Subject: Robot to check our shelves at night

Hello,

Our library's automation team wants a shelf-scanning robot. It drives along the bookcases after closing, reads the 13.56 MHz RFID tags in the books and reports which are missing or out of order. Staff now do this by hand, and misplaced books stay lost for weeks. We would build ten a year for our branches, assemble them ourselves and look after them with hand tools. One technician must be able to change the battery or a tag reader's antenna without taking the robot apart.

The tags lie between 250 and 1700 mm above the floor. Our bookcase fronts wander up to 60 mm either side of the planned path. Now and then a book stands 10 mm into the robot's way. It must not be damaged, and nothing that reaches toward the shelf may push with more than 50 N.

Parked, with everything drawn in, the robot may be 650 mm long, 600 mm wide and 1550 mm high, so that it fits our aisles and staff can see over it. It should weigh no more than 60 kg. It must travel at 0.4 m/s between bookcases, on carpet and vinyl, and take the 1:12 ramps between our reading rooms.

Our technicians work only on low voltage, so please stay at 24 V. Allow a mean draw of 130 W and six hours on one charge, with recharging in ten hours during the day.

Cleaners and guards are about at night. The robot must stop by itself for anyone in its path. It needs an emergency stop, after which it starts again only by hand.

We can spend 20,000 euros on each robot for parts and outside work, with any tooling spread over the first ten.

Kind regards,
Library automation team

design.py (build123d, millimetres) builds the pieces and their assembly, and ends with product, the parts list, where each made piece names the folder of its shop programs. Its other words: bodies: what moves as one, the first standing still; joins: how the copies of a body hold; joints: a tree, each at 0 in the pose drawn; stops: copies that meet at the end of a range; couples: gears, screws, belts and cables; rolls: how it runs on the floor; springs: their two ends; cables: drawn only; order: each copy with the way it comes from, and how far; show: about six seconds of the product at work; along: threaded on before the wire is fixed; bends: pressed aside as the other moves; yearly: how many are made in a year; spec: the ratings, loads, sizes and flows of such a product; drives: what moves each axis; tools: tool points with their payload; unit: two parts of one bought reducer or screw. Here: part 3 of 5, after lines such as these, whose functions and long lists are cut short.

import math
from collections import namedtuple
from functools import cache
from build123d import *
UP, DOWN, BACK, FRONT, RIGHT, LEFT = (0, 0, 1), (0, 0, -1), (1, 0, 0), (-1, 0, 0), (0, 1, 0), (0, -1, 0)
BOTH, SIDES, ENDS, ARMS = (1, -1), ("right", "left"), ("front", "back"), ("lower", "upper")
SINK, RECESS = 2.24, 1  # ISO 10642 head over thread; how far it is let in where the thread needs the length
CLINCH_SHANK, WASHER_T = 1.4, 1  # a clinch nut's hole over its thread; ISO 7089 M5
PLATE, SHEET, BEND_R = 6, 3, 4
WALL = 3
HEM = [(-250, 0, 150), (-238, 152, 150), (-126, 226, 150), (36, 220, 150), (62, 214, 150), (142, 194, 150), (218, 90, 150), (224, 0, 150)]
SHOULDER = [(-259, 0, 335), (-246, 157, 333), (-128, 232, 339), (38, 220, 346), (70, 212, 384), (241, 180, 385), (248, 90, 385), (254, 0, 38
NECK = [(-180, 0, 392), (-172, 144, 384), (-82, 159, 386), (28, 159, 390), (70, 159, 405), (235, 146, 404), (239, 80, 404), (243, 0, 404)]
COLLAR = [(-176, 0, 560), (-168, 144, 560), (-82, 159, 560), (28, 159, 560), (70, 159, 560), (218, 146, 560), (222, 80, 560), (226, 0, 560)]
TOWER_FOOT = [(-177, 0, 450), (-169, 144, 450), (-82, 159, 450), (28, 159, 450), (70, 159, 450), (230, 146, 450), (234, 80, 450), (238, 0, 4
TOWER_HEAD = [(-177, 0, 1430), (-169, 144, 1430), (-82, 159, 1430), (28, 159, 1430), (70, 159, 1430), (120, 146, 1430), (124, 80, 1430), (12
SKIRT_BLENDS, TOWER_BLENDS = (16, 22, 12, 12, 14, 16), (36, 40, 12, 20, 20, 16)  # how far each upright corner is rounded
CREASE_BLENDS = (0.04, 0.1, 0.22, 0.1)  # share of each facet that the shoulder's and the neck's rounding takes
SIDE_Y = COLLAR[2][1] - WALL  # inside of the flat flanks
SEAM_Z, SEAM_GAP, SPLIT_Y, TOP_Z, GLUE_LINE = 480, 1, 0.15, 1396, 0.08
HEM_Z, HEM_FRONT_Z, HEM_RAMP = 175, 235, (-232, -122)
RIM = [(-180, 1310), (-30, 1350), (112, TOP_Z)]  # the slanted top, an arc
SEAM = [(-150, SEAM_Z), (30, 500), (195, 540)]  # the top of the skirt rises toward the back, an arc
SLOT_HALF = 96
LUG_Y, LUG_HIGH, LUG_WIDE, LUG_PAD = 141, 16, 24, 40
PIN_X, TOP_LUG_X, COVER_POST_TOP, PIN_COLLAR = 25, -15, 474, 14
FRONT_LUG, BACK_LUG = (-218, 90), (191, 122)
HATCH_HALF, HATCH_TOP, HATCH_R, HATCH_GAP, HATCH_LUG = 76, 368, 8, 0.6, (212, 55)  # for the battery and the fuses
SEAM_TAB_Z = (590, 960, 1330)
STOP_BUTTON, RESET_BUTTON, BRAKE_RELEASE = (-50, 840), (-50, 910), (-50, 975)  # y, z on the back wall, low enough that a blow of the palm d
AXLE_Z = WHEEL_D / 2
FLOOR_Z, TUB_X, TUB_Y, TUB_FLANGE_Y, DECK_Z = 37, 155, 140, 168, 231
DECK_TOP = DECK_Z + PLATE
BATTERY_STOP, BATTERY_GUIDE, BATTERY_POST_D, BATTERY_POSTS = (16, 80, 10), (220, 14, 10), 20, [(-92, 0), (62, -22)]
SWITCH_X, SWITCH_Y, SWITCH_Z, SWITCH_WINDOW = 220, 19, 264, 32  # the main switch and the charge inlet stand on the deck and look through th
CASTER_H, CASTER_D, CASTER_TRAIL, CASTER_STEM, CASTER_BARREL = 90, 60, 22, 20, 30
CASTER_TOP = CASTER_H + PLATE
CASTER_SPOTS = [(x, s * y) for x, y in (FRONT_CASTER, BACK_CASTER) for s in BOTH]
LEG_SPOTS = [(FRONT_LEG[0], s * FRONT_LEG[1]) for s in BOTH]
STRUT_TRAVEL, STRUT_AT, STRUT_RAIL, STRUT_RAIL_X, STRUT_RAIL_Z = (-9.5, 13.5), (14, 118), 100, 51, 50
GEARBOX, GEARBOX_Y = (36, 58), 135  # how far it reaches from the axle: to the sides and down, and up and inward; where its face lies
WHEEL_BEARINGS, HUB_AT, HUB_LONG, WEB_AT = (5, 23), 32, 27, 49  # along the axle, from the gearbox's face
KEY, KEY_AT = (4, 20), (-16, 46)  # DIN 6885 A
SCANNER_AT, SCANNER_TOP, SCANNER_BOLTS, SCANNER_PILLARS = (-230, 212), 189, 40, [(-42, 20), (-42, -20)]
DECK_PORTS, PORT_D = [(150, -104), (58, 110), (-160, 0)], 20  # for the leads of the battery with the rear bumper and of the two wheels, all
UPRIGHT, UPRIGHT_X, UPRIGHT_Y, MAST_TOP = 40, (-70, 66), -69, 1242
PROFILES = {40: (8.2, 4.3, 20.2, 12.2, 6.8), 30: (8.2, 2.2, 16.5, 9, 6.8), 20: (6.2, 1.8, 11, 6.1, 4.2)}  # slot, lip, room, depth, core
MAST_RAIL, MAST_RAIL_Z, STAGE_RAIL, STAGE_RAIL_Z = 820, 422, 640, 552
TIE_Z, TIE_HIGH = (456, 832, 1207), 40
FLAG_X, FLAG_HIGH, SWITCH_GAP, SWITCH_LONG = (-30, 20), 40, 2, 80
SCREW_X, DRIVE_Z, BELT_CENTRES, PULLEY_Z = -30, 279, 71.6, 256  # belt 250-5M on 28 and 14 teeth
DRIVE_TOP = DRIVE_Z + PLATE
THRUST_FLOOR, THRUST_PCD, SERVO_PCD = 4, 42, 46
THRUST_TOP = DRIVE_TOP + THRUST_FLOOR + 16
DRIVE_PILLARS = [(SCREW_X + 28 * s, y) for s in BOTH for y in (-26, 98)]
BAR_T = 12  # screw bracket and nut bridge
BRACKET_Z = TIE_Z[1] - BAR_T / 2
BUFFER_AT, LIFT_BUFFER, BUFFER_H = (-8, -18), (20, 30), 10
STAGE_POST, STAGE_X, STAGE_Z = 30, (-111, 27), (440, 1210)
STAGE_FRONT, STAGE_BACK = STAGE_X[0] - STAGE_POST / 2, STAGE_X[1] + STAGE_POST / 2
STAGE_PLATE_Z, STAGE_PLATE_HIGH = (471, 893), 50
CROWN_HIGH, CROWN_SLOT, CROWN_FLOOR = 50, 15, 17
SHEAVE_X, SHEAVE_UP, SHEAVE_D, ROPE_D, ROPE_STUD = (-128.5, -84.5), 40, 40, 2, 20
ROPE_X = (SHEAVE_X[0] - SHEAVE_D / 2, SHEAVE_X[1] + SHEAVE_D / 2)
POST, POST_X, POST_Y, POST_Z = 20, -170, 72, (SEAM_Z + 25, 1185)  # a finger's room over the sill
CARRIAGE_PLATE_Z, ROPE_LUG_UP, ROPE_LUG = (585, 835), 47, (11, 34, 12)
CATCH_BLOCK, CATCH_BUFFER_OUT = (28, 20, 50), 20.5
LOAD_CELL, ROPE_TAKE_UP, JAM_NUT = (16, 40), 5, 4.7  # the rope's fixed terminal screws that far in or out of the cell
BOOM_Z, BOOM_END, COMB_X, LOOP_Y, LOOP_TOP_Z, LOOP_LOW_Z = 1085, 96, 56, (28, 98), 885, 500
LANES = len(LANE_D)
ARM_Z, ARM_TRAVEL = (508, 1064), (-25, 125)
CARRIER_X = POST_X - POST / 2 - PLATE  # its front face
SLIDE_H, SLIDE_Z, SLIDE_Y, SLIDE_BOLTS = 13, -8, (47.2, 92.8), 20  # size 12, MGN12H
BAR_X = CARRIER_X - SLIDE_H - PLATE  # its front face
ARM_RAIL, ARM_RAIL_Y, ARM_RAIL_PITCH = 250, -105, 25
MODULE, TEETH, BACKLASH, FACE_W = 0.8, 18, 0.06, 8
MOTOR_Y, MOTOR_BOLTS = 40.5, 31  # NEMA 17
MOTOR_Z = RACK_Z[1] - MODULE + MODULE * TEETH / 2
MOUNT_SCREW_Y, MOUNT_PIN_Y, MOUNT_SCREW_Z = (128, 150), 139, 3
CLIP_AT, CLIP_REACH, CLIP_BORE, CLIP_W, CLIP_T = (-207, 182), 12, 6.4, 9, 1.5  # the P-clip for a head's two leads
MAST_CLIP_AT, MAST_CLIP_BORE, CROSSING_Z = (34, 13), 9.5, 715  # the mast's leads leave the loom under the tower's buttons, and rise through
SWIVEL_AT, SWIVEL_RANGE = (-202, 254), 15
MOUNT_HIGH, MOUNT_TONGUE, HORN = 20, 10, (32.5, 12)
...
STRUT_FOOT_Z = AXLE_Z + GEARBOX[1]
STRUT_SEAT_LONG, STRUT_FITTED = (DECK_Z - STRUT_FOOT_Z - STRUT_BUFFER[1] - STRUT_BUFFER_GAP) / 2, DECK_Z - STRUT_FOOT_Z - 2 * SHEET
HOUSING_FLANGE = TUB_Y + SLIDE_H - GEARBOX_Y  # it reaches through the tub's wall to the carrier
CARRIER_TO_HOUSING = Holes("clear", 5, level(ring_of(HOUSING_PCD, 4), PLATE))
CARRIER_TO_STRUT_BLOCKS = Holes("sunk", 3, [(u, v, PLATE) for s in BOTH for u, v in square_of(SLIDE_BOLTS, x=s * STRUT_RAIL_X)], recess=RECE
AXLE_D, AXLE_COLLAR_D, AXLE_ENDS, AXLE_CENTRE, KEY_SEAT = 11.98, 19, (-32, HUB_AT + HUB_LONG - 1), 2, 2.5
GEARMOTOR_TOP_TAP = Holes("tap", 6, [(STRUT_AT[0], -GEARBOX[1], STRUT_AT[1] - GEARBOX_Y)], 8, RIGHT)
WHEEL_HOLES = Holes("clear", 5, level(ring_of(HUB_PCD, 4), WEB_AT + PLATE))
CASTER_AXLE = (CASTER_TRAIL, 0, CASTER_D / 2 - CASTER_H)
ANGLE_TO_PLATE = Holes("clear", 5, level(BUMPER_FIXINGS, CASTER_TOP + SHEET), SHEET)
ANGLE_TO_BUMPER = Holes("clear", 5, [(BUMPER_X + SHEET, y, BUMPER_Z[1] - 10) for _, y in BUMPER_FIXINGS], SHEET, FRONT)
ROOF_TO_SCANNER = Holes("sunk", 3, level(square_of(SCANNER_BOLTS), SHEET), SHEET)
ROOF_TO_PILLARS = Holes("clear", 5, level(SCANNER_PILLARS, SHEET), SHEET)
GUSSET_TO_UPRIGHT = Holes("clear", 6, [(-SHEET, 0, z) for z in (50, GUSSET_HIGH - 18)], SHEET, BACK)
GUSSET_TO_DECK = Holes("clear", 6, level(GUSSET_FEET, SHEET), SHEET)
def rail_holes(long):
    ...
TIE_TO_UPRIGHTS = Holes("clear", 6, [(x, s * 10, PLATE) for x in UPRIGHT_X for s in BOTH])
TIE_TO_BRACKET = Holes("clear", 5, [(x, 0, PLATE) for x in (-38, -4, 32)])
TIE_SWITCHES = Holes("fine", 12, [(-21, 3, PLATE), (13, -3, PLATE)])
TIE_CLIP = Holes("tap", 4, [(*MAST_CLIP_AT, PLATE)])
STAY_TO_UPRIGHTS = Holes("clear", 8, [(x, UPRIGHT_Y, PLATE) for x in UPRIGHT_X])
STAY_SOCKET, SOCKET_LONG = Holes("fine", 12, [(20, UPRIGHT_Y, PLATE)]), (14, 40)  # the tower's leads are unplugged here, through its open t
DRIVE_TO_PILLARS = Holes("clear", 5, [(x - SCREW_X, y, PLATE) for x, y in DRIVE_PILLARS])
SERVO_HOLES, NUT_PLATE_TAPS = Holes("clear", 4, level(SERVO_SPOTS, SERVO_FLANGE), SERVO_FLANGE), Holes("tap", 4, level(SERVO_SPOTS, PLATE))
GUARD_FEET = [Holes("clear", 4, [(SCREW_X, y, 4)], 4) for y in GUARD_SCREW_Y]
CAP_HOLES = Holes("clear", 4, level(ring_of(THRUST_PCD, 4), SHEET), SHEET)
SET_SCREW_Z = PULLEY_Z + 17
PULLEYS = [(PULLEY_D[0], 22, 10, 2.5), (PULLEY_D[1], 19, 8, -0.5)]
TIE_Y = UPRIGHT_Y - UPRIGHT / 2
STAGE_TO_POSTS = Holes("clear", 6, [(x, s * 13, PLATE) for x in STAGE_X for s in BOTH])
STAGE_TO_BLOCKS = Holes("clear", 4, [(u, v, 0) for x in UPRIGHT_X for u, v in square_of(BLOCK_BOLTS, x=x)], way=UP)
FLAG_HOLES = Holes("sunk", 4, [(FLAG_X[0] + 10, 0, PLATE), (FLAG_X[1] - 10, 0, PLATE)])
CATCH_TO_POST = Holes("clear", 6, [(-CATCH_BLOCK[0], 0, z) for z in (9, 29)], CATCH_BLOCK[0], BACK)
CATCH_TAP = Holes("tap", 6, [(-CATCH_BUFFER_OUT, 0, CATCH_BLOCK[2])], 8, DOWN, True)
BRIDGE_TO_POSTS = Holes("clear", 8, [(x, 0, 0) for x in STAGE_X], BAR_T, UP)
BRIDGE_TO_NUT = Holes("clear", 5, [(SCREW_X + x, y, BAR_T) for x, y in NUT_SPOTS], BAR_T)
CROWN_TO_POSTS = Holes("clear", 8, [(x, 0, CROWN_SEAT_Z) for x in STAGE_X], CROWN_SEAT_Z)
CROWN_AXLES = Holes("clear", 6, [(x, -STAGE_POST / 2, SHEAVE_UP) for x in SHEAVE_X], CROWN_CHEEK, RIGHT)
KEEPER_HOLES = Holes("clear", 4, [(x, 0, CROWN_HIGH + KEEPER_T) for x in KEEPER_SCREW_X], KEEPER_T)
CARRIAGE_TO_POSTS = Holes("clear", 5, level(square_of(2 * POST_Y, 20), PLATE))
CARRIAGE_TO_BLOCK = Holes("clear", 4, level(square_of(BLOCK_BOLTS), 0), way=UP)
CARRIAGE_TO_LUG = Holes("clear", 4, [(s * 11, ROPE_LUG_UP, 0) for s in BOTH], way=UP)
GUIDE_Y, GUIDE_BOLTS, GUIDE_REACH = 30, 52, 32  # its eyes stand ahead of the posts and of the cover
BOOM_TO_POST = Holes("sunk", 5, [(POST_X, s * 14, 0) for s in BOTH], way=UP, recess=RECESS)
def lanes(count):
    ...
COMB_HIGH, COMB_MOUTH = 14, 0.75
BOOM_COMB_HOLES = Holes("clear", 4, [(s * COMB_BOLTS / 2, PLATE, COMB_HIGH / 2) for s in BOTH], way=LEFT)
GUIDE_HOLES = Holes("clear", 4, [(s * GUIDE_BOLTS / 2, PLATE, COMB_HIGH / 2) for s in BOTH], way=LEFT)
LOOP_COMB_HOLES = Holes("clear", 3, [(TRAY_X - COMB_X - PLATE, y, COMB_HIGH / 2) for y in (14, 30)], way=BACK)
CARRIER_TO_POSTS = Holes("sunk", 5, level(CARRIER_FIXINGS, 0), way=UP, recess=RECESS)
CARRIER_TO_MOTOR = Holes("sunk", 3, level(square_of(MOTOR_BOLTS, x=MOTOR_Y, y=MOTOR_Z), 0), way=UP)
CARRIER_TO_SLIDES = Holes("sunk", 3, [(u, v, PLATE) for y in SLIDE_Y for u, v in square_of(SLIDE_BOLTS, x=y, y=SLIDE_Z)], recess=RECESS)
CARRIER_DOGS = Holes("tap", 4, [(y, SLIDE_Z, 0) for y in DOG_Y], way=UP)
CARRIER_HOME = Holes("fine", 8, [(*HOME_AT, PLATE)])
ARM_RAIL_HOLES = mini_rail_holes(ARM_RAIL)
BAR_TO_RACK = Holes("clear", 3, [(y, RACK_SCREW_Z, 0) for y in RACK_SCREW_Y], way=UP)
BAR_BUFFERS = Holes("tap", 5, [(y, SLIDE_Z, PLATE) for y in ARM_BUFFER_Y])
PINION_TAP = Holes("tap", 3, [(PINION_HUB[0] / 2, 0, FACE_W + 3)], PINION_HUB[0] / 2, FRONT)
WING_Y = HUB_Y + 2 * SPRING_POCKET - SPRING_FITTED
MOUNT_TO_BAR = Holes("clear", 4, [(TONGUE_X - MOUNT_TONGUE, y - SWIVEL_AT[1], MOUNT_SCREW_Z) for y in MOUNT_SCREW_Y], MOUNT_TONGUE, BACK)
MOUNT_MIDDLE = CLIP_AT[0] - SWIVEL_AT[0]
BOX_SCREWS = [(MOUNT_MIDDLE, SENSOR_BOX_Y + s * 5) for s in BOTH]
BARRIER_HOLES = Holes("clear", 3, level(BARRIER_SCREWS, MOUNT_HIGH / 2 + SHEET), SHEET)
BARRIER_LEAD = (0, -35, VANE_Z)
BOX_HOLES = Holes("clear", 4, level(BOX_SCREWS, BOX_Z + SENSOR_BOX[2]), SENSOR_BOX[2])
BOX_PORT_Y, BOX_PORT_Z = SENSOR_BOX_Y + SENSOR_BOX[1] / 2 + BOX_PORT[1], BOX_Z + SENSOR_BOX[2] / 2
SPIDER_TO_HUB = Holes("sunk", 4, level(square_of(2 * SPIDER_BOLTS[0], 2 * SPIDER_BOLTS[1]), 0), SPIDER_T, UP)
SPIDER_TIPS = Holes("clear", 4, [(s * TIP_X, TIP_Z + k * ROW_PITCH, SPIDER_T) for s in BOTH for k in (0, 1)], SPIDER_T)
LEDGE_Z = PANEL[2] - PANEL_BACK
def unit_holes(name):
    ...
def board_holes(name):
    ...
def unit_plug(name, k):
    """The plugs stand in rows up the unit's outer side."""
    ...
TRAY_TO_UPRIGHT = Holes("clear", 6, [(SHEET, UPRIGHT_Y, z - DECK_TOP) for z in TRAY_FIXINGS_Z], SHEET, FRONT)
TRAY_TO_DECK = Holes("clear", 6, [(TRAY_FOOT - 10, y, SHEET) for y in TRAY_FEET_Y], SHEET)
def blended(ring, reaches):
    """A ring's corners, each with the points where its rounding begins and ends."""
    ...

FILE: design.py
def skirt_net():
    hem, shoulder, neck, collar = blended(HEM, SKIRT_BLENDS), blended(SHOULDER, SKIRT_BLENDS), blended(NECK, TOWER_BLENDS), blended(COLLAR, TOWER_BLENDS)
    toward = lambda a, b, share: [p + (q - p) * share for p, q in zip(a, b)]
    a, b, c, d = CREASE_BLENDS
    return [hem, toward(shoulder, hem, a), shoulder, toward(shoulder, neck, b), toward(neck, shoulder, c), neck, toward(neck, collar, d), collar]


def tower_net():
    return [blended(TOWER_FOOT, TOWER_BLENDS), blended(TOWER_HEAD, TOWER_BLENDS)]


def inset(net, depth):
    """The net moved inward along its normals."""
    def moved(i, j):
        along = [(net[i][k + 1] - net[i][k]).normalized() for k in (j - 1, j) if 0 <= k < len(net[0]) - 1]
        upward = [(net[k + 1][j] - net[k][j]).normalized() for k in (i - 1, i) if 0 <= k < len(net) - 1]
        normals = [u.cross(v).normalized() for u in along for v in upward]
        mean = sum(normals, Vector()) / len(normals)
        return net[i][j] + mean * (depth / mean.length ** 2)
    return [[moved(i, j) for j in range(len(net[0]))] for i in range(len(net))]


def spans(count):
    """Flat stretches of two points and rounded ones of three, in turn."""
    return [span for k in range(0, count - 1, 3) for span in ([k, k + 1], [k + 1, k + 2, k + 3]) if span[-1] < count]


def skinned(net, past=12):
    """The solid under a net of facets and rounded creases. It runs on past the split at y = 0, and is cut square at both ends."""
    on_to = lambda p, q, k, value: p + (q - p) * ((value - tuple(p)[k]) / (tuple(q)[k] - tuple(p)[k]))
    net = [[on_to(ring[0], ring[1], 1, -past), *ring[1:-1], on_to(ring[-1], ring[-2], 1, -past)] for ring in net]
    net[0] = [on_to(p, q, 2, net[0][0].Z) for p, q in zip(net[0], net[1])]
    net[-1] = [on_to(p, q, 2, net[-1][0].Z) for p, q in zip(net[-1], net[-2])]
    curve = lambda points: [Edge.make_bezier(*[points[k] for k in span]) for span in spans(len(points))]
    faces = [Face.make_bezier_surface([[net[i][j] for j in across] for i in up]) for up in spans(len(net)) for across in spans(len(net[0]))]
    low, high = (Edge.make_line(ring[0], ring[-1]) for ring in (net[0], net[-1]))
    faces += [Face(Wire(curve(net[0]) + [low])), Face(Wire(curve(net[-1]) + [high])),
              Face(Wire(curve([ring[0] for ring in net]) + [high] + curve([ring[-1] for ring in net]) + [low]))]
    return Solid(Shell(faces)).fix()


@cache
def skirt_room():
    return skinned(inset(skirt_net(), WALL), 16)


@cache
def tower_room():
    return skinned(inset(tower_net(), WALL), 16)


HEM_LINE = [(-280, HEM_FRONT_Z), (HEM_RAMP[0], HEM_FRONT_Z), (HEM_RAMP[1], HEM_Z), (280, HEM_Z)]
TOWER_SEAM = [(x, z + SEAM_GAP) for x, z in SEAM]


def hatch_way(gap):
    """The hatch's outline, seen from behind."""
    half, top = HATCH_HALF - gap, HATCH_TOP - gap
    return outline([(-half, HEM_Z - 20), (half, HEM_Z - 20), (half, top), (-half, top)], HATCH_R - gap, Plane.YZ.offset(HATCH_LUG[0] - 12))


@cache
def make_right_skirt():
    with BuildPart() as part:
        add(skinned(skirt_net()))
        with BuildSketch(Plane.XZ.offset(-SPLIT_Y)):
            with BuildLine():
                ThreePointArc(*SEAM)
                Polyline(SEAM[0], (-280, SEAM_Z), *HEM_LINE, (280, SEAM[-1][1]), SEAM[-1])
            make_face()
        extrude(amount=260, dir=RIGHT, mode=Mode.INTERSECT)
        add(skirt_room(), mode=Mode.SUBTRACT)
        extrude(hatch_way(0), 80, BACK, mode=Mode.SUBTRACT)
    return part.part


@cache
def make_hatch():
    """Flush in the skirt's back, on two lugs that are screwed to the deck."""
    x, y = HATCH_LUG
    with BuildPart() as room:
        add(skirt_room())
        extrude(outline([(x - 9, DECK_TOP), (x + 40, DECK_TOP), (x + 40, DECK_TOP + 74), (x - 9, DECK_TOP + 14)], 0, Plane.XZ.offset(-y)), 10, both=True, mode=Mode.SUBTRACT)
    with BuildPart() as part:
        add(skinned(skirt_net()))
        pad(0, 280, 0, HATCH_HALF, HEM_Z, HATCH_TOP, mode=Mode.INTERSECT)
        extrude(hatch_way(HATCH_GAP), 80, BACK, mode=Mode.INTERSECT)
        add(room.part, mode=Mode.SUBTRACT)
        bore(6, 10, (x, y, DECK_TOP))
        bore(SWITCH_WINDOW, 40, CHARGE_INLET, BACK)
        mirror(about=Plane.XZ)
    return part.part


@cache
def make_left_skirt():
    with BuildPart() as part:
        add(mirror(make_right_skirt(), Plane.XZ, mode=Mode.PRIVATE))
    return part.part


@cache
def make_right_tower():
    with BuildPart() as part:
        add(skinned(tower_net()))
        with BuildSketch(Plane.XZ.offset(-SPLIT_Y)):
            with BuildLine():
                ThreePointArc(*RIM)
                ThreePointArc(*TOWER_SEAM)
                Polyline(RIM[-1], (280, TOP_Z), (280, TOWER_SEAM[-1][1]), TOWER_SEAM[-1])
                Polyline(TOWER_SEAM[0], (RIM[0][0], TOWER_SEAM[0][1]), RIM[0])
            make_face()
        extrude(amount=200, dir=RIGHT, mode=Mode.INTERSECT)
        add(tower_room(), mode=Mode.SUBTRACT)
        pad(-200, -120, -20, SLOT_HALF, SEAM_Z, TOP_Z, mode=Mode.SUBTRACT)
    return part.part


def on_back_wall(y, z, depth=0):
    """A place on the tower's back wall, or depth inside it, with its z axis pointing out."""
    foot, head, side = Vector(TOWER_FOOT[-1]), Vector(TOWER_HEAD[-1]), Vector(TOWER_FOOT[-2]) - Vector(TOWER_FOOT[-1])
    side = Vector(side.X, math.copysign(side.Y, y), 0)
    out = (side.cross(head - foot) * math.copysign(1, y)).normalized()
    return Plane(foot + (head - foot) * ((z - foot.Z) / (head.Z - foot.Z)) + side * (y / side.Y) - out * depth, x_dir=side, z_dir=out)


STOP_PLANE, RESET_PLANE, RELEASE_PLANE = BUTTON_PLANES = [on_back_wall(*spot) for spot in (STOP_BUTTON, RESET_BUTTON, BRAKE_RELEASE)]
BUTTON_HOLES = Holes("plain", 22.3, [tuple(plane.origin + plane.z_dir) for plane in BUTTON_PLANES], WALL + 2, tuple(-STOP_PLANE.z_dir))


@cache
def make_left_tower():
    with BuildPart() as part:
        add(mirror(make_right_tower(), Plane.XZ, mode=Mode.PRIVATE))
        drill(BUTTON_HOLES)
    return part.part


LUG_HOLE = Holes("clear", 5, [(0, 0, LUG_HIGH)], LUG_HIGH)


@cache
def make_cover_lug():
    wall = SIDE_Y - LUG_Y
    with BuildPart() as part:
        pad(-LUG_WIDE / 2, LUG_WIDE / 2, -8, wall, 0, LUG_HIGH, 2)
        pad(-LUG_PAD / 2, LUG_PAD / 2, wall - 4, wall, 0, LUG_PAD)
        drill(LUG_HOLE)
    return part.part


def skirt_lug(spot, out, pad_from, pad_to):
    """A block on the deck with a tall pad, trimmed to the skirt's inside."""
    x, y = spot
    with BuildPart() as part:
        pad(x - out * 9, x + out * pad_to, y - 15, y + 15, DECK_TOP, DECK_TOP + 14, 2)
        pad(x + out * pad_from, x + out * pad_to, y - 15, y + 15, DECK_TOP, DECK_TOP + 34)
        add(skirt_room(), mode=Mode.INTERSECT)
        bore(6, 10, (x, y, DECK_TOP))
    return part.part


@cache
def make_right_front_lug():
    return skirt_lug(FRONT_LUG, -1, 20, 40)


@cache
def make_right_back_lug():
    return skirt_lug(BACK_LUG, 1, 7, 25)


@cache
def make_left_front_lug():
    with BuildPart() as part:
        add(mirror(make_right_front_lug(), Plane.XZ, mode=Mode.PRIVATE))
    return part.part


@cache
def make_left_back_lug():
    with BuildPart() as part:
        add(mirror(make_right_back_lug(), Plane.XZ, mode=Mode.PRIVATE))
    return part.part


BACK_RIDGE = (Vector(TOWER_HEAD[-1]) - Vector(TOWER_FOOT[-1])).normalized()
RIDGE_OUT = Vector(BACK_RIDGE.Z, 0, -BACK_RIDGE.X)
RIDGE_SLOPE = abs(STOP_PLANE.z_dir.Y) / STOP_PLANE.z_dir.dot(RIDGE_OUT)


@cache
def make_seam_tab():
    half, thick = 22, 4
    with BuildPart() as part:
        extrude(outline([(-half, -thick), (half, -thick), (half, -half * RIDGE_SLOPE), (0, 0), (-half, -half * RIDGE_SLOPE)], 0, Plane.XZ), 35, both=True)
    return part.part


@cache
def locating_pin():
    with BuildPart() as part:
        boss(5, LUG_HIGH + 9, way=DOWN)
        hexagon(10, 0, PIN_COLLAR)
        turned([(0, PIN_COLLAR), (2.5, PIN_COLLAR), (2.5, PIN_COLLAR + 14), (1.2, PIN_COLLAR + 19), (0, PIN_COLLAR + 19)])
    return part.part


LIGHT_W, LIGHT_T = 5, 2.5


@cache
def skirt_light():
    """LED tape in a silicone sleeve; it follows the front ridge from the slot's sill to the hem."""
    with BuildPart() as half:
        add(skinned(inset(skirt_net(), -LIGHT_T)))
        pad(-280, -150, 0, LIGHT_W / 2, HEM_FRONT_Z + 3, SEAM_Z - 8, mode=Mode.INTERSECT)
        add(skinned(skirt_net(), 16), mode=Mode.SUBTRACT)
        mirror(about=Plane.XZ)
    return half.part


TOP_LIGHT = (30, 1270, 1340)  # x, and from z to z, on the left flank


@cache
def top_light():
    with BuildPart() as part:
        pad(-LIGHT_W / 2, LIGHT_W / 2, 0, LIGHT_T, *TOP_LIGHT[1:])
    return part.part


# ======================================================================== where everything lies

def across(x, z):
    """A plate across the robot, its underside toward the front."""
    return at(x, 0, z, BACK, RIGHT)


def lengthwise(y, z):
    """A plate along the robot, its underside toward the shelf."""
    return at(0, y, z, LEFT, BACK)


def nuts_under(screws, thick, size):
    """The T-slot nut behind each screw, in a profile of that size."""
    ways = [seat.z_axis.direction for seat in screws]
    return [at(*(seat.position - way * (thick + PROFILES[size][1])), way, Vector(UP).cross(way)) for seat, way in zip(screws, ways)]


def each(places, *shifts):
    return [place * shift for place in places for shift in shifts]


TURN, QUARTER = Rot(0, 0, 180), Rot(0, 0, 90)
DECK = Pos(0, 0, DECK_Z)
FLANKS = [Pos(), TURN]
WHEELS = each(FLANKS, at(0, GEARBOX_Y, AXLE_Z, RIGHT, BACK))
WHEEL_CARRIERS = each(WHEELS, Pos(0, 0, HOUSING_FLANGE))
STRUT_RAILS = each(FLANKS, *[Pos(s * STRUT_RAIL_X, TUB_Y, STRUT_RAIL_Z) for s in BOTH])
CASTERS = [Pos(x, y, CASTER_H) * (TURN if x > 0 else Pos()) for x, y in CASTER_SPOTS]
STRUTS = [Pos(x, y, STRUT_FOOT_Z) for x, y in STRUT_SPOTS]
CORNERS = [f"{end} {side}" for end in ENDS for side in SIDES]
BATTERY_STOP_PLACE = Pos(BATTERY_STOP_X, 0, FLOOR_Z + SHEET)
UNDER_PLATE = Pos(0, 0, CASTER_H)
SCANNER = Pos(0, 0, SCANNER_TOP) * SCANNER_PLACE
GUSSETS = [Pos(x - UPRIGHT / 2, UPRIGHT_Y, DECK_TOP) for x in UPRIGHT_X]
RAIL_Y = UPRIGHT_Y + UPRIGHT / 2
MAST_RAILS = [Pos(x, RAIL_Y, MAST_RAIL_Z) for x in UPRIGHT_X]
TIES = [lengthwise(TIE_Y, z) for z in TIE_Z]
STAY = Pos(0, 0, MAST_TOP)
DRIVE, THRUST, SERVO = Pos(SCREW_X, 0, DRIVE_Z), Pos(SCREW_X, 0, DRIVE_TOP), Pos(SCREW_X, BELT_CENTRES, DRIVE_TOP)
BRACKET, BRIDGE, NUT = Pos(0, 0, BRACKET_Z), Pos(0, 0, STAGE_Z[0] - BAR_T), Pos(SCREW_X, 0, STAGE_Z[0] - BAR_T)
STAGE_PLATES = [lengthwise(-STAGE_POST / 2, z) for z in STAGE_PLATE_Z]
FLAGS = each(STAGE_PLATES, Pos(0, 0, PLATE))
SWITCH_REACH = PLATE - TIE_Y - STAGE_POST / 2 - 2 * PLATE - SWITCH_GAP
FRONT_RAIL = Pos(STAGE_FRONT, 0, STAGE_RAIL_Z) * QUARTER
CATCH = Pos(STAGE_FRONT, 0, STAGE_RAIL_Z - 1 - BUFFER_H - CATCH_BLOCK[2])
CROWN = Pos(0, 0, STAGE_Z[1])
SHEAVES = [at(x, 0, STAGE_Z[1] + SHEAVE_UP, RIGHT) for x in SHEAVE_X]
CARRIAGE_PLATES = [across(POST_X + POST / 2, z) for z in CARRIAGE_PLATE_Z]
LUG = Pos(POST_X + POST / 2 + PLATE, 0, CARRIAGE_PLATE_Z[1] + ROPE_LUG_UP)
CELL = Pos(ROPE_X[1], 0, BRACKET_Z + BAR_T)
ROPE_ENDS = [(ROPE_X[1], 0, BRACKET_Z + BAR_T + LOAD_CELL[1] + JAM_NUT + ROPE_TAKE_UP), (ROPE_X[0], 0, CARRIAGE_PLATE_Z[1] + ROPE_LUG_UP + ROPE_LUG[2] / 2)]
BOOM_Y = POST_Y + POST / 2 + PLATE
BOOM, BOOM_COMB = lengthwise(BOOM_Y, BOOM_Z), Pos(COMB_X, BOOM_Y, BOOM_Z - COMB_HIGH / 2)
LOOP_COMB = Pos(COMB_X, LOOP_Y[0], LOOP_TOP_Z - COMB_HIGH / 2)
GUIDE = at(POST_X + POST / 2, GUIDE_Y, CARRIAGE_PLATE_Z[1] - COMB_HIGH / 2, UP, RIGHT)

CARRIERS, BARS = [across(CARRIER_X, z) for z in ARM_Z], [across(BAR_X, z) for z in ARM_Z]
STEPPERS = [at(CARRIER_X + PLATE, MOTOR_Y, z + MOTOR_Z, BACK, UP) for z in ARM_Z]
PINIONS = [at(BAR_X + PLATE + FACE_W, MOTOR_Y, z + MOTOR_Z, FRONT, UP) for z in ARM_Z]
ARM_RAILS = [at(BAR_X + PLATE, ARM_RAIL_Y, z + SLIDE_Z, RIGHT, UP) for z in ARM_Z]
HEADS = [Pos(*SWIVEL_AT, z) for z in ARM_Z]
CLIPS = [at(*CLIP_AT, z + s * MOUNT_HIGH / 2, (0, 0, s), BACK) for z, s in zip(ARM_Z, BOTH)]  # on the side that the leads come from
FACING = [HEADS[0] * Rot(0, 180, 0), HEADS[1]]  # the lower spider is upside down
BOXES = [FACING[0] * Pos(-2 * MOUNT_MIDDLE, 0, 0), FACING[1]]  # and its box hangs under the mount
SPIDERS = each(FACING, lengthwise(SPIDER_Y, 0))
PANELS = [place * lengthwise(PANEL_Y, up) for place, up in zip(FACING, PANEL_UP)]
TRAY = Pos(TRAY_X, 0, DECK_TOP)
ON_TRAY = {name: at(TRAY_FACE, spot[0], spot[1], BACK, RIGHT) for name, spot in {**UNITS, **BOARDS}.items()}
SOCKETS = [at(*spot, BACK) for spot in (MAIN_SWITCH, CHARGE_INLET)]
flank_lugs = lambda x, z, flip=0: [Pos(x, s * LUG_Y, z) * Rot(0, 0, 90 - 90 * s) * Rot(0, flip, 0) for s in BOTH]
PIN_Z = COVER_POST_TOP + LUG_HIGH
TOP_LUG_Z = MAST_TOP + PLATE + LUG_HIGH

# The places of all pieces that have several copies. Right comes before left, front before back, lower before upper.
PLACES = {
    "Clinch nut": seats(CLINCH_HOLES, Pos()), "Panel clinch nut": [seat for holes in LAP_CLINCH_HOLES for seat in seats(holes, Pos())],
    "Gearmotor": WHEELS, "Gearmotor output": WHEELS, "Axle": WHEELS, "Wheel rim": WHEELS, "Tyre": WHEELS,
    "Axle housing": WHEELS, "Wheel carrier": WHEEL_CARRIERS,
    "Strut rail": STRUT_RAILS, "Strut rail screw": seats(mini_rail_holes(STRUT_RAIL), *STRUT_RAILS),
    "Strut block": each(STRUT_RAILS, Pos(0, 0, AXLE_Z - STRUT_RAIL_Z)), "Strut block screw": seats(CARRIER_TO_STRUT_BLOCKS, *WHEEL_CARRIERS),
    "Wheel bearing inner": each(WHEELS, *[Pos(0, 0, z) for z in WHEEL_BEARINGS]),
    "Wheel bearing outer": each(WHEELS, *[Pos(0, 0, z) for z in WHEEL_BEARINGS]),
    "Axle key": each(WHEELS, *[at(6 - KEY_SEAT, 0, z, BACK, RIGHT) for z in KEY_AT]),
    "Housing screw": seats(CARRIER_TO_HOUSING, *WHEEL_CARRIERS),
    "Wheel hub": each(WHEELS, Pos(0, 0, HUB_AT)),
    "Hub washer": each(WHEELS, Pos(0, 0, HUB_AT + HUB_LONG)),
    "Hub screw, thread lock": each(WHEELS, Pos(0, 0, HUB_AT + HUB_LONG + SHEET)),
    "Wheel screw, thread lock": seats(WHEEL_HOLES, *WHEELS),
    "Battery guide": each(FLANKS, Pos(0, BATTERY_GUIDE_Y, FLOOR_Z + SHEET)), "Battery guide screw": seats(TUB_TO_GUIDES, Pos()),
    "Battery post": [Pos(x, y, DECK_Z - BATTERY_POST_LONG) for x, y in BATTERY_POSTS], "Battery post screw": seats(DECK_TO_BATTERY_POSTS, DECK),
    "Battery stop screw": seats(BATTERY_STOP_HOLES, BATTERY_STOP_PLACE),
    "Caster stem": CASTERS, "Caster fork": CASTERS, "Caster wheel": each(CASTERS, at(*CASTER_AXLE, RIGHT)),
    "Caster nut": each(CASTERS[:2], Pos(0, 0, PLATE)), "Front leg": [Pos(x, y, CASTER_TOP) for x, y in LEG_SPOTS],
    "Leg screw, thread lock": seats(DECK_TO_LEGS, DECK) + seats(NOSE_TO_LEGS, UNDER_PLATE),
    "Back leg": CASTERS[2:], "Strut screw": seats(DECK_TO_STRUTS, DECK), "Strut spring": each(STRUTS, Pos(0, 0, SHEET)),
    "Strut seat": STRUTS + [at(x, y, DECK_Z, DOWN) for x, y in STRUT_SPOTS], "Strut stud": each(STRUTS, Pos(0, 0, 20 - GEARMOTOR_TOP_TAP.depth)),
    "Strut buffer": each(STRUTS, Pos(0, 0, STRUT_SEAT_LONG)), "Droop pad": each(FLANKS, Pos(0, GEARBOX_Y - GEARBOX[1] / 2, FLOOR_Z + SHEET)),
    "Back grommet": [DECK * Pos(x, y) for x, y in DECK_PORTS[:2]],
    "Angle screw": seats(ANGLE_TO_PLATE, Pos()), "Bumper screw": seats(ANGLE_TO_BUMPER, Pos()), "Rear bumper screw": seats(PANEL_TO_BUMPER, Pos()),
    "Scanner pillar": [Pos(x, y, CASTER_TOP) for x, y, _ in NOSE_TO_PILLARS.spots],
    "Scanner pillar screw": seats(NOSE_TO_PILLARS, UNDER_PLATE),
    "Roof screw": seats(ROOF_TO_PILLARS, SCANNER), "Scanner screw": seats(ROOF_TO_SCANNER, SCANNER),
    "Deck screw": seats(DECK_TO_TUB, DECK),
    "Panel screw": [seat for place, laps in zip((TURN, Pos()), LAP_HOLES) for holes in laps for seat in seats(holes, place)],
    "Socket nut": each(SOCKETS, Pos(0, 0, -SHEET - 5)), "Switch bracket screw": seats(SWITCH_TO_DECK, Pos()),
    "Upright": [Pos(x, UPRIGHT_Y, DECK_TOP) for x in UPRIGHT_X],
    "Upright screw": seats(DECK_TO_UPRIGHTS, DECK), "Upright pin": seats(DECK_DOWELS, DECK, lift=-PLATE),
    "Gusset": GUSSETS, "Gusset screw": seats(GUSSET_TO_UPRIGHT, *GUSSETS), "Gusset foot screw": seats(GUSSET_TO_DECK, *GUSSETS),
    "Mast rail": MAST_RAILS, "Mast nut strip": each(MAST_RAILS, Pos(0, -PROFILES[UPRIGHT][1], 0)),
    "Mast rail screw": seats(rail_holes(MAST_RAIL), *MAST_RAILS),
    "Cross tie": TIES, "Tie screw": seats(TIE_TO_UPRIGHTS, *TIES),
    "Mast clip": [TIES[1] * Pos(*MAST_CLIP_AT, PLATE)], "Mast clip screw": seats(TIE_CLIP, TIES[1], lift=CLIP_T),
    "Lift switch": seats(TIE_SWITCHES, TIES[0]) + seats(TIE_SWITCHES, TIES[2])[:1],
    "Stay screw": seats(STAY_TO_UPRIGHTS, STAY), "Tower socket": seats(STAY_SOCKET, STAY),
    "Drive pillar": [Pos(x, y, DECK_TOP) for x, y in DRIVE_PILLARS],
    "Cover post": [Pos(PIN_X, s * LUG_Y, DECK_TOP) for s in BOTH],
    "Post screw": seats(DECK_TO_POSTS, DECK), "Drive pillar screw": seats(DECK_TO_DRIVE, DECK), "Drive plate screw": seats(DRIVE_TO_PILLARS, DRIVE),
    "Thrust bearing inner": each([THRUST], Pos(0, 0, THRUST_FLOOR), Pos(0, 0, THRUST_FLOOR + 8)),
    "Thrust bearing outer": each([THRUST], Pos(0, 0, THRUST_FLOOR), Pos(0, 0, THRUST_FLOOR + 8)),
    "Thrust cap screw": seats(CAP_HOLES, Pos(SCREW_X, 0, THRUST_TOP)),
    "Servo screw": seats(SERVO_HOLES, SERVO), "Guard screw": [seat for foot in GUARD_FEET for seat in seats(foot, Pos(0, 0, DECK_TOP))],
    "Pulley set screw, thread lock": [at(SCREW_X + shaft / 2 - 0.5 + 6, y, SET_SCREW_Z, BACK) for (_, _, shaft, _), y in zip(PULLEYS, (0, BELT_CENTRES))],
    "Bracket screw": seats(TIE_TO_BRACKET, TIES[1]),
    "Lift buffer": [at(*BUFFER_AT, BRACKET_Z + BAR_T), at(*BUFFER_AT, BRACKET_Z, DOWN)], "Catch buffer": seats(CATCH_TAP, CATCH), "Catch screw": seats(CATCH_TO_POST, CATCH),
    "Rope terminal": [Pos(*end) for end in ROPE_ENDS], "Rope nut": [Pos(*ROPE_ENDS[1]) * at(0, 0, -ROPE_LUG[2], DOWN)],
    "Stage post": [Pos(x, 0, STAGE_Z[0]) for x in STAGE_X],
    "Stage plate": STAGE_PLATES, "Stage plate screw": seats(STAGE_TO_POSTS, *STAGE_PLATES),
    "Switch flag": FLAGS, "Flag screw": seats(FLAG_HOLES, *FLAGS),
    "Stage block": [Pos(x, RAIL_Y, z) for z in STAGE_PLATE_Z for x in UPRIGHT_X],
    "Stage block screw": seats(STAGE_TO_BLOCKS, *STAGE_PLATES),
    "Bridge screw": seats(BRIDGE_TO_POSTS, BRIDGE), "Ball nut screw": seats(BRIDGE_TO_NUT, BRIDGE),
    "Stage rail screw": seats(rail_holes(STAGE_RAIL), FRONT_RAIL),
    "Crown screw": seats(CROWN_TO_POSTS, CROWN), "Keeper screw": seats(KEEPER_HOLES, CROWN),
    "Sheave": SHEAVES, "Sheave bearing inner": each(SHEAVES, Pos(0, 0, -3)), "Sheave bearing outer": each(SHEAVES, Pos(0, 0, -3)),
    "Sheave spacer": each(SHEAVES, Pos(0, 0, -CROWN_SLOT / 2), Pos(0, 0, 3)), "Sheave screw, thread lock": seats(CROWN_AXLES, CROWN),
    "Carriage post": [Pos(POST_X, s * POST_Y, POST_Z[0]) for s in BOTH],
    "Carriage plate": CARRIAGE_PLATES, "Carriage plate washer": seats(CARRIAGE_TO_POSTS, *CARRIAGE_PLATES),
    "Carriage plate screw": seats(CARRIAGE_TO_POSTS, *CARRIAGE_PLATES, lift=WASHER_T),
    "Carriage block": [Pos(STAGE_FRONT, 0, z) * QUARTER for z in CARRIAGE_PLATE_Z],
    "Carriage block screw": seats(CARRIAGE_TO_BLOCK, *CARRIAGE_PLATES),
    "Rope lug screw": seats(CARRIAGE_TO_LUG, CARRIAGE_PLATES[1]),
    "Boom screw": seats(BOOM_TO_POST, BOOM),
    "Comb screw": seats(BOOM_COMB_HOLES, BOOM_COMB) + seats(GUIDE_HOLES, GUIDE), "Loop comb screw": seats(LOOP_COMB_HOLES, LOOP_COMB),
    "Arm carrier": CARRIERS, "Carrier screw": seats(CARRIER_TO_POSTS, *CARRIERS),
    "Arm block": each(ARM_RAILS, *[Pos(0, 0, y - ARM_RAIL_Y) for y in SLIDE_Y]), "Arm block screw": seats(CARRIER_TO_SLIDES, *CARRIERS),
    "Arm motor": STEPPERS, "Arm motor shaft": STEPPERS, "Arm motor screw": seats(CARRIER_TO_MOTOR, *CARRIERS),
    "Pinion": PINIONS, "Pinion set screw, thread lock": seats(PINION_TAP, *PINIONS),
    "Stop screw": seats(CARRIER_DOGS, *CARRIERS), "Arm home switch": seats(CARRIER_HOME, *CARRIERS),
    "Arm bar": BARS, "Arm rail": ARM_RAILS, "Arm rail screw": seats(ARM_RAIL_HOLES, *ARM_RAILS),
    "Rack": each(BARS, Pos(0, 0, PLATE)), "Rack screw": seats(BAR_TO_RACK, *BARS), "Stop pin": seats(BAR_BUFFERS, *BARS), "Stop pin sleeve": seats(BAR_BUFFERS, *BARS),
    "Head mount": HEADS, "Mount screw": seats(MOUNT_TO_BAR, *HEADS), "Lead clip": CLIPS, "Clip screw": each(CLIPS, Pos(0, 0, CLIP_T)),
    "Mount pin": [at(BAR_X + PLATE, MOUNT_PIN_Y, z + MOUNT_SCREW_Z, FRONT) for z in ARM_Z],
    "Swivel bush": each(HEADS, at(0, 0, MOUNT_HIGH / 2), at(0, 0, -MOUNT_HIGH / 2, DOWN)),
    "Centring spring": each(HEADS, *[at(s * SPRING_X, WING_Y - SPRING_POCKET, 0, RIGHT) for s in BOTH]),
    "Head hub": HEADS, "Swivel screw": each(HEADS, Pos(0, 0, EAR_Z[1])),
    "Vane": each(HEADS, at(0, VANE_Y, VANE_Z, LEFT)), "Light barrier": HEADS, "Barrier screw": seats(BARRIER_HOLES, *HEADS),
    "Sensor box": BOXES, "Box spacer": each(BOXES, *[Pos(x, y, MOUNT_HIGH / 2) for x, y in BOX_SCREWS]), "Box screw": seats(BOX_HOLES, *BOXES),
    "Edge sensor": each(PANELS, *[at(s * (SONAR_X + SONAR[0] / 2), EDGE_SONAR_Z, PANEL_FLOOR + SONAR[0] / 2, (-s, 0, 0), UP) for s in BOTH]),
    **{name: each(PANELS, Pos(*spot, LEDGE_Z)) for name, (spot, _, _) in HEAD_SOCKETS.items()},
    **{f"{name} nut": each(PANELS, Pos(*spot, PANEL[2])) for name, (spot, _, _) in HEAD_SOCKETS.items()},
    "Spider": SPIDERS, "Spider screw, thread lock": seats(SPIDER_TO_HUB, *SPIDERS), "Ultrasonic sensor": each(PANELS, *[Pos(s * SONAR_X, 0, PANEL_FLOOR) for s in BOTH]),
    "Antenna tray": PANELS, "Antenna board": each(PANELS, Pos(0, 0, PANEL_FLOOR)), "Antenna back": each(PANELS, Pos(0, 0, LEDGE_Z)),
    "Spider tip screw": seats(SPIDER_TIPS, *SPIDERS),
    "Antenna back screw": [panel * Pos(s * TIP_X, PANEL_ROWS[k], PANEL[2]) for panel, rows in zip(PANELS, ((2, 3), (0, 3))) for k in rows for s in BOTH],
    "Tray screw": seats(TRAY_TO_UPRIGHT, TRAY), "Tray foot screw": seats(TRAY_TO_DECK, TRAY),
    "Arm driver": [ON_TRAY["Lower arm driver"], ON_TRAY["Upper arm driver"]], "Contactor": [ON_TRAY["First contactor"], ON_TRAY["Second contactor"]],
    "Unit screw": [seat for name in UNITS for seat in seats(unit_holes(name), ON_TRAY[name])],
    "Board spacer": [seat for name in BOARDS for seat in seats(board_holes(name), ON_TRAY[name], lift=-BOARD_T)],
    "Board screw": [seat for name in BOARDS for seat in seats(board_holes(name), ON_TRAY[name], lift=BOARD_LIFT)],
    "Cover lug": flank_lugs(PIN_X, PIN_Z, 180) + flank_lugs(PIN_X, PIN_Z + PIN_COLLAR) + flank_lugs(TOP_LUG_X, TOP_LUG_Z, 180),
    "Locating pin": [Pos(PIN_X, s * LUG_Y, PIN_Z) for s in BOTH],
    "Lug insert": seats(DECK_TO_LUGS, DECK, lift=-PLATE), "Skirt screw": seats(DECK_TO_LUGS, DECK), "Tower screw": [Pos(TOP_LUG_X, s * LUG_Y, TOP_LUG_Z) for s in BOTH],
    "Hatch insert": seats(DECK_TO_HATCH, DECK, lift=-PLATE), "Hatch screw": seats(DECK_TO_HATCH, DECK),
    "Button nut": each([plane.location for plane in BUTTON_PLANES], Pos(0, 0, -WALL - 5)),
    "Seam tab": [at(*(Vector(TOWER_FOOT[-1]) + BACK_RIDGE * ((z - TOWER_FOOT[-1][2]) / BACK_RIDGE.Z) - RIDGE_OUT * (WALL + GLUE_LINE)), RIDGE_OUT, RIGHT) for z in SEAM_TAB_Z],
}
PLACES.update({
    "Gusset nut": nuts_under(PLACES["Gusset screw"], SHEET, UPRIGHT), "Tie nut": nuts_under(PLACES["Tie screw"], PLATE, UPRIGHT),
    "Tray nut": nuts_under(PLACES["Tray screw"], SHEET, UPRIGHT), "Stage plate nut": nuts_under(PLACES["Stage plate screw"], PLATE, STAGE_POST),
    "Carriage plate nut": nuts_under(PLACES["Carriage plate washer"], PLATE, POST), "Boom nut": nuts_under(PLACES["Boom screw"], PLATE - RECESS, POST),
    "Carrier nut": nuts_under(PLACES["Carrier screw"], PLATE - RECESS, POST), "Catch nut": nuts_under(PLACES["Catch screw"], CATCH_BLOCK[0], STAGE_POST),
})


def every(*names):
    return [f"{name}-{k + 1}" for name in names for k in range(len(PLACES.get(name, [None])))]


def share(k, *names, of=2):
    """The copies of these pieces that belong to one of two like units (or of so many)."""
    return [copy for name in names for count in [len(PLACES[name]) // of] for copy in every(name)[k * count:(k + 1) * count]]


# ======================================================================== cables

def lead(d, *way, radius=None, finish="black rubber"):
    """A cable through corners, which it takes in arcs. A name among them changes the body that the next ones ride on."""
    body, corners = "frame", []
    for item in way:
        if isinstance(item, str):
            body = item
        else:
            corners.append((body, Vector(item)))
    legs = [b[1] - a[1] for a, b in zip(corners, corners[1:])]
    room = [leg.length if k in (0, len(legs) - 1) else leg.length / 2 for k, leg in enumerate(legs)]
    through = [(*corners[0], legs[0])]
    for k, (body, corner) in enumerate(corners[1:-1]):
        reach = min(radius or 5 * d, room[k] - 0.5, room[k + 1] - 0.5)
        through += [(body, corner - legs[k].normalized() * reach, legs[k]), (body, corner + legs[k + 1].normalized() * reach, legs[k + 1])]
    through.append((*corners[-1], legs[-1]))
    return {"d": d, "finish": finish, "through": [[body, [round(v, 1) for v in spot], [round(v, 3) for v in way.normalized()]] for body, spot, way in through]}


def plug(name, which):
    spot = unit_plug(name, which) if name in UNITS else (*BOARD_PLUGS[name][which], BOARD_LIFT + BOARD_T + (USB_H if which == "usb" else BOARD_PLUG_H))
    return tuple((ON_TRAY[name] * Pos(*spot)).position)


def to_loom(start, k, z):
    """From a plug on the tray out to the k-th place in the laced loom behind it, and along the loom to a height."""
    x, y = 160 + 5 * (k % 4), 5 * (k // 4 % 5) - 10
    if abs(start[1] - y) < 40 or abs(start[2] - z) < 40:
        return [start, (x, *start[1:])] + [(x, y, z)] * (abs(start[2] - z) >= 40)
    return [start, (x, *start[1:]), (x, y, start[2]), (x, y, z)]


def tray_lead(k, d, start, end):
    way = to_loom(start, k, end[2])
    if len(way) > 2 and abs(way[-1][1] - end[1]) < 40:
        way.pop()
    return lead(d, *way, (way[1][0], *end[1:]), end)


def lift_lead(k, d, start, *rest):
    """Over the tray, through the hanging loop and along the boom."""
    x, way, over = COMB_X + lanes(LANES)[k], to_loom(start, k, TRAY_TOP - 20), BOOM_Z + 24 + 3 * k
    cable = lead(d, *way[:-1], (way[1][0], LOOP_Y[0], TRAY_TOP - 30), (way[1][0], LOOP_Y[0], TRAY_TOP + 22 + 3 * k), (x, LOOP_Y[0], TRAY_TOP + 22 + 3 * k),
                 "stage", (x, LOOP_Y[0], LOOP_LOW_Z), (x, LOOP_Y[1], LOOP_LOW_Z), "carriage", (x, LOOP_Y[1], over), (-60, LOOP_Y[1], over), *rest, radius=16)
    r = (LOOP_Y[1] - LOOP_Y[0]) / 2
    first = next(i for i, point in enumerate(cable["through"]) if point[0] == "stage")
    cable["through"][first:first + 4] = [["stage", [x, LOOP_Y[0], LOOP_LOW_Z + r], list(DOWN)], ["stage", [x, LOOP_Y[0] + r, LOOP_LOW_Z], list(RIGHT)],
                                         ["stage", [x, LOOP_Y[1], LOOP_LOW_Z + r], list(UP)]]
    return cable


def on_head(k, x, y, z):
    return tuple((FACING[k] * Pos(x, y, z)).position)


def to_guide(k):
    """From the boom down beside the stage, and through the k-th eye of the guide."""
    y, x = GUIDE_Y + lanes(LANES - 1)[k], POST_X + POST / 2 - GUIDE_REACH
    beside, lane = 24 + 6 * k, -104 - 3 * (k % 2)
    return [(lane, beside, BOOM_Z + 26 + 3 * k), (lane, beside, 1010), (-166, beside, 945), (x, y, 890), (x, y, CARRIAGE_PLATE_Z[1] - 45)]


def on_mount(k, x, y, z):
    return tuple((HEADS[k] * Pos(x, y, z)).position)


def box_port(k, n, out=0):
    return tuple((BOXES[k] * Pos(BOX_PORTS[n], BOX_PORT_Y + out, BOX_PORT_Z)).position)


def into_socket(k, name):
    """The last two corners of a lead that is plugged into an antenna's back."""
    (x, z), tip = HEAD_SOCKETS[name][0], SPIDER_Y - SOCKET_PROUD
    return [on_head(k, x, y, PANEL_UP[k] + z) for y in (tip - 34, tip)]

def to_head(k, coax):
    """From the guide in a bow with slack for the whole stroke, ahead of the cover and of the rack; through the arm's clip; and on to the antenna's socket or the sensor box."""
    off = 0 if coax else 3
    eye = (CLIPS[k] * Pos(-CLIP_REACH + 1.5 - off, 0, CLIP_BORE / 2 + CLIP_T)).position
    bow = ([(-196 - off, -14 + 2 * off, 690), (-216 - off, -22 + 2 * off, 560), (eye.X, 70, eye.Z + 6)],
           [(-200 - off, 22 + 2 * off, 738 + off), (-208 - off, 62 + off, 738 + off), (-214 - off, 72 + off, 790), (-216 - off, 66 + off, 930), (eye.X, 120, eye.Z - 14)])[k]
    arm = [tuple(eye + Vector(0, along, 0)) for along in (-30, 22)]
    if coax:
        end = [*([on_mount(k, -40, -28, 8), on_mount(k, -30, -24, -50)], [on_mount(k, -46, -34, -22)])[k], f"{ARMS[k]} head", *into_socket(k, "Antenna socket")]
    else:
        end = [on_mount(k, -28, BOX_PORT_Y + 22, BOTH[k] * 16), *[box_port(k, (3, 0)[k], out) for out in (22, 0)]]
    return [*to_guide((3, 0)[k] + (not coax)), *bow[:-1], f"{ARMS[k]} arm", bow[-1], *arm, *end]


def head_leads(k):
    """From the sensor box to the light barrier and to the antenna, and inside the antenna from its sockets to the loop and the sensors."""
    inside = lambda x, y, z=PANEL_FLOOR + 6: tuple((PANELS[k] * Pos(x, y, z)).position)
    (coax_at, _, _), (sensors_at, _, _) = HEAD_SOCKETS.values()
    to_barrier, to_antenna = ([box_port(k, n, out) for out in (0, reach)] for n, reach in zip(((0, 1), (2, 3))[k], (14, 22)))
    patch = [*to_antenna, *([on_mount(k, 0, -20, -96), on_mount(k, -46, -26, -96)], [on_mount(k, 74, -14, 10)])[k]]
    return [lead(2, f"{ARMS[k]} arm", *to_barrier, on_mount(k, 30, -26, 16), on_mount(k, 20, -50, VANE_Z), on_mount(k, 3, -46, VANE_Z), on_mount(k, *BARRIER_LEAD)),
            lead(3, f"{ARMS[k]} arm", *patch, f"{ARMS[k]} head", *into_socket(k, "Sensor socket")),
            lead(1.2, f"{ARMS[k]} head", inside(*coax_at, LEDGE_Z - SOCKET_TAIL), inside(0, FEED_AT[1] + 12, 8), inside(*FEED_AT, 7)),
            *[lead(2, f"{ARMS[k]} head", inside(*sensors_at, LEDGE_Z - SOCKET_TAIL), inside(s * 60, -60), inside(s * 60, z), inside(s * x, z))
              for s in BOTH for x, z in ((SONAR_X - SONAR[0] / 2, 0), (SONAR_X + SONAR[0] / 2 - SONAR[2], EDGE_SONAR_Z))]]


def along_deck(start, k, y, z):
    """Down the loom, round the tray and forward over the deck."""
    way = to_loom(start, k, z)
    return [*way, (way[1][0], y, z)]


def up_the_mast(start, k, dx, dy):
    """Round the tray's left edge, well under the tower's buttons, and up through the clip on the middle tie. It ends above the tie."""
    x, y, z = MAST_CLIP_AT[0] - CLIP_REACH + dx, TIE_Y - PLATE - CLIP_T - MAST_CLIP_BORE / 2 + dy, CROSSING_Z + 2 * dx
    return [*along_deck(start, k, -132, z), (70, -132, z), (x, y, z + 20), (x, y, TIE_Z[1] + 60)]
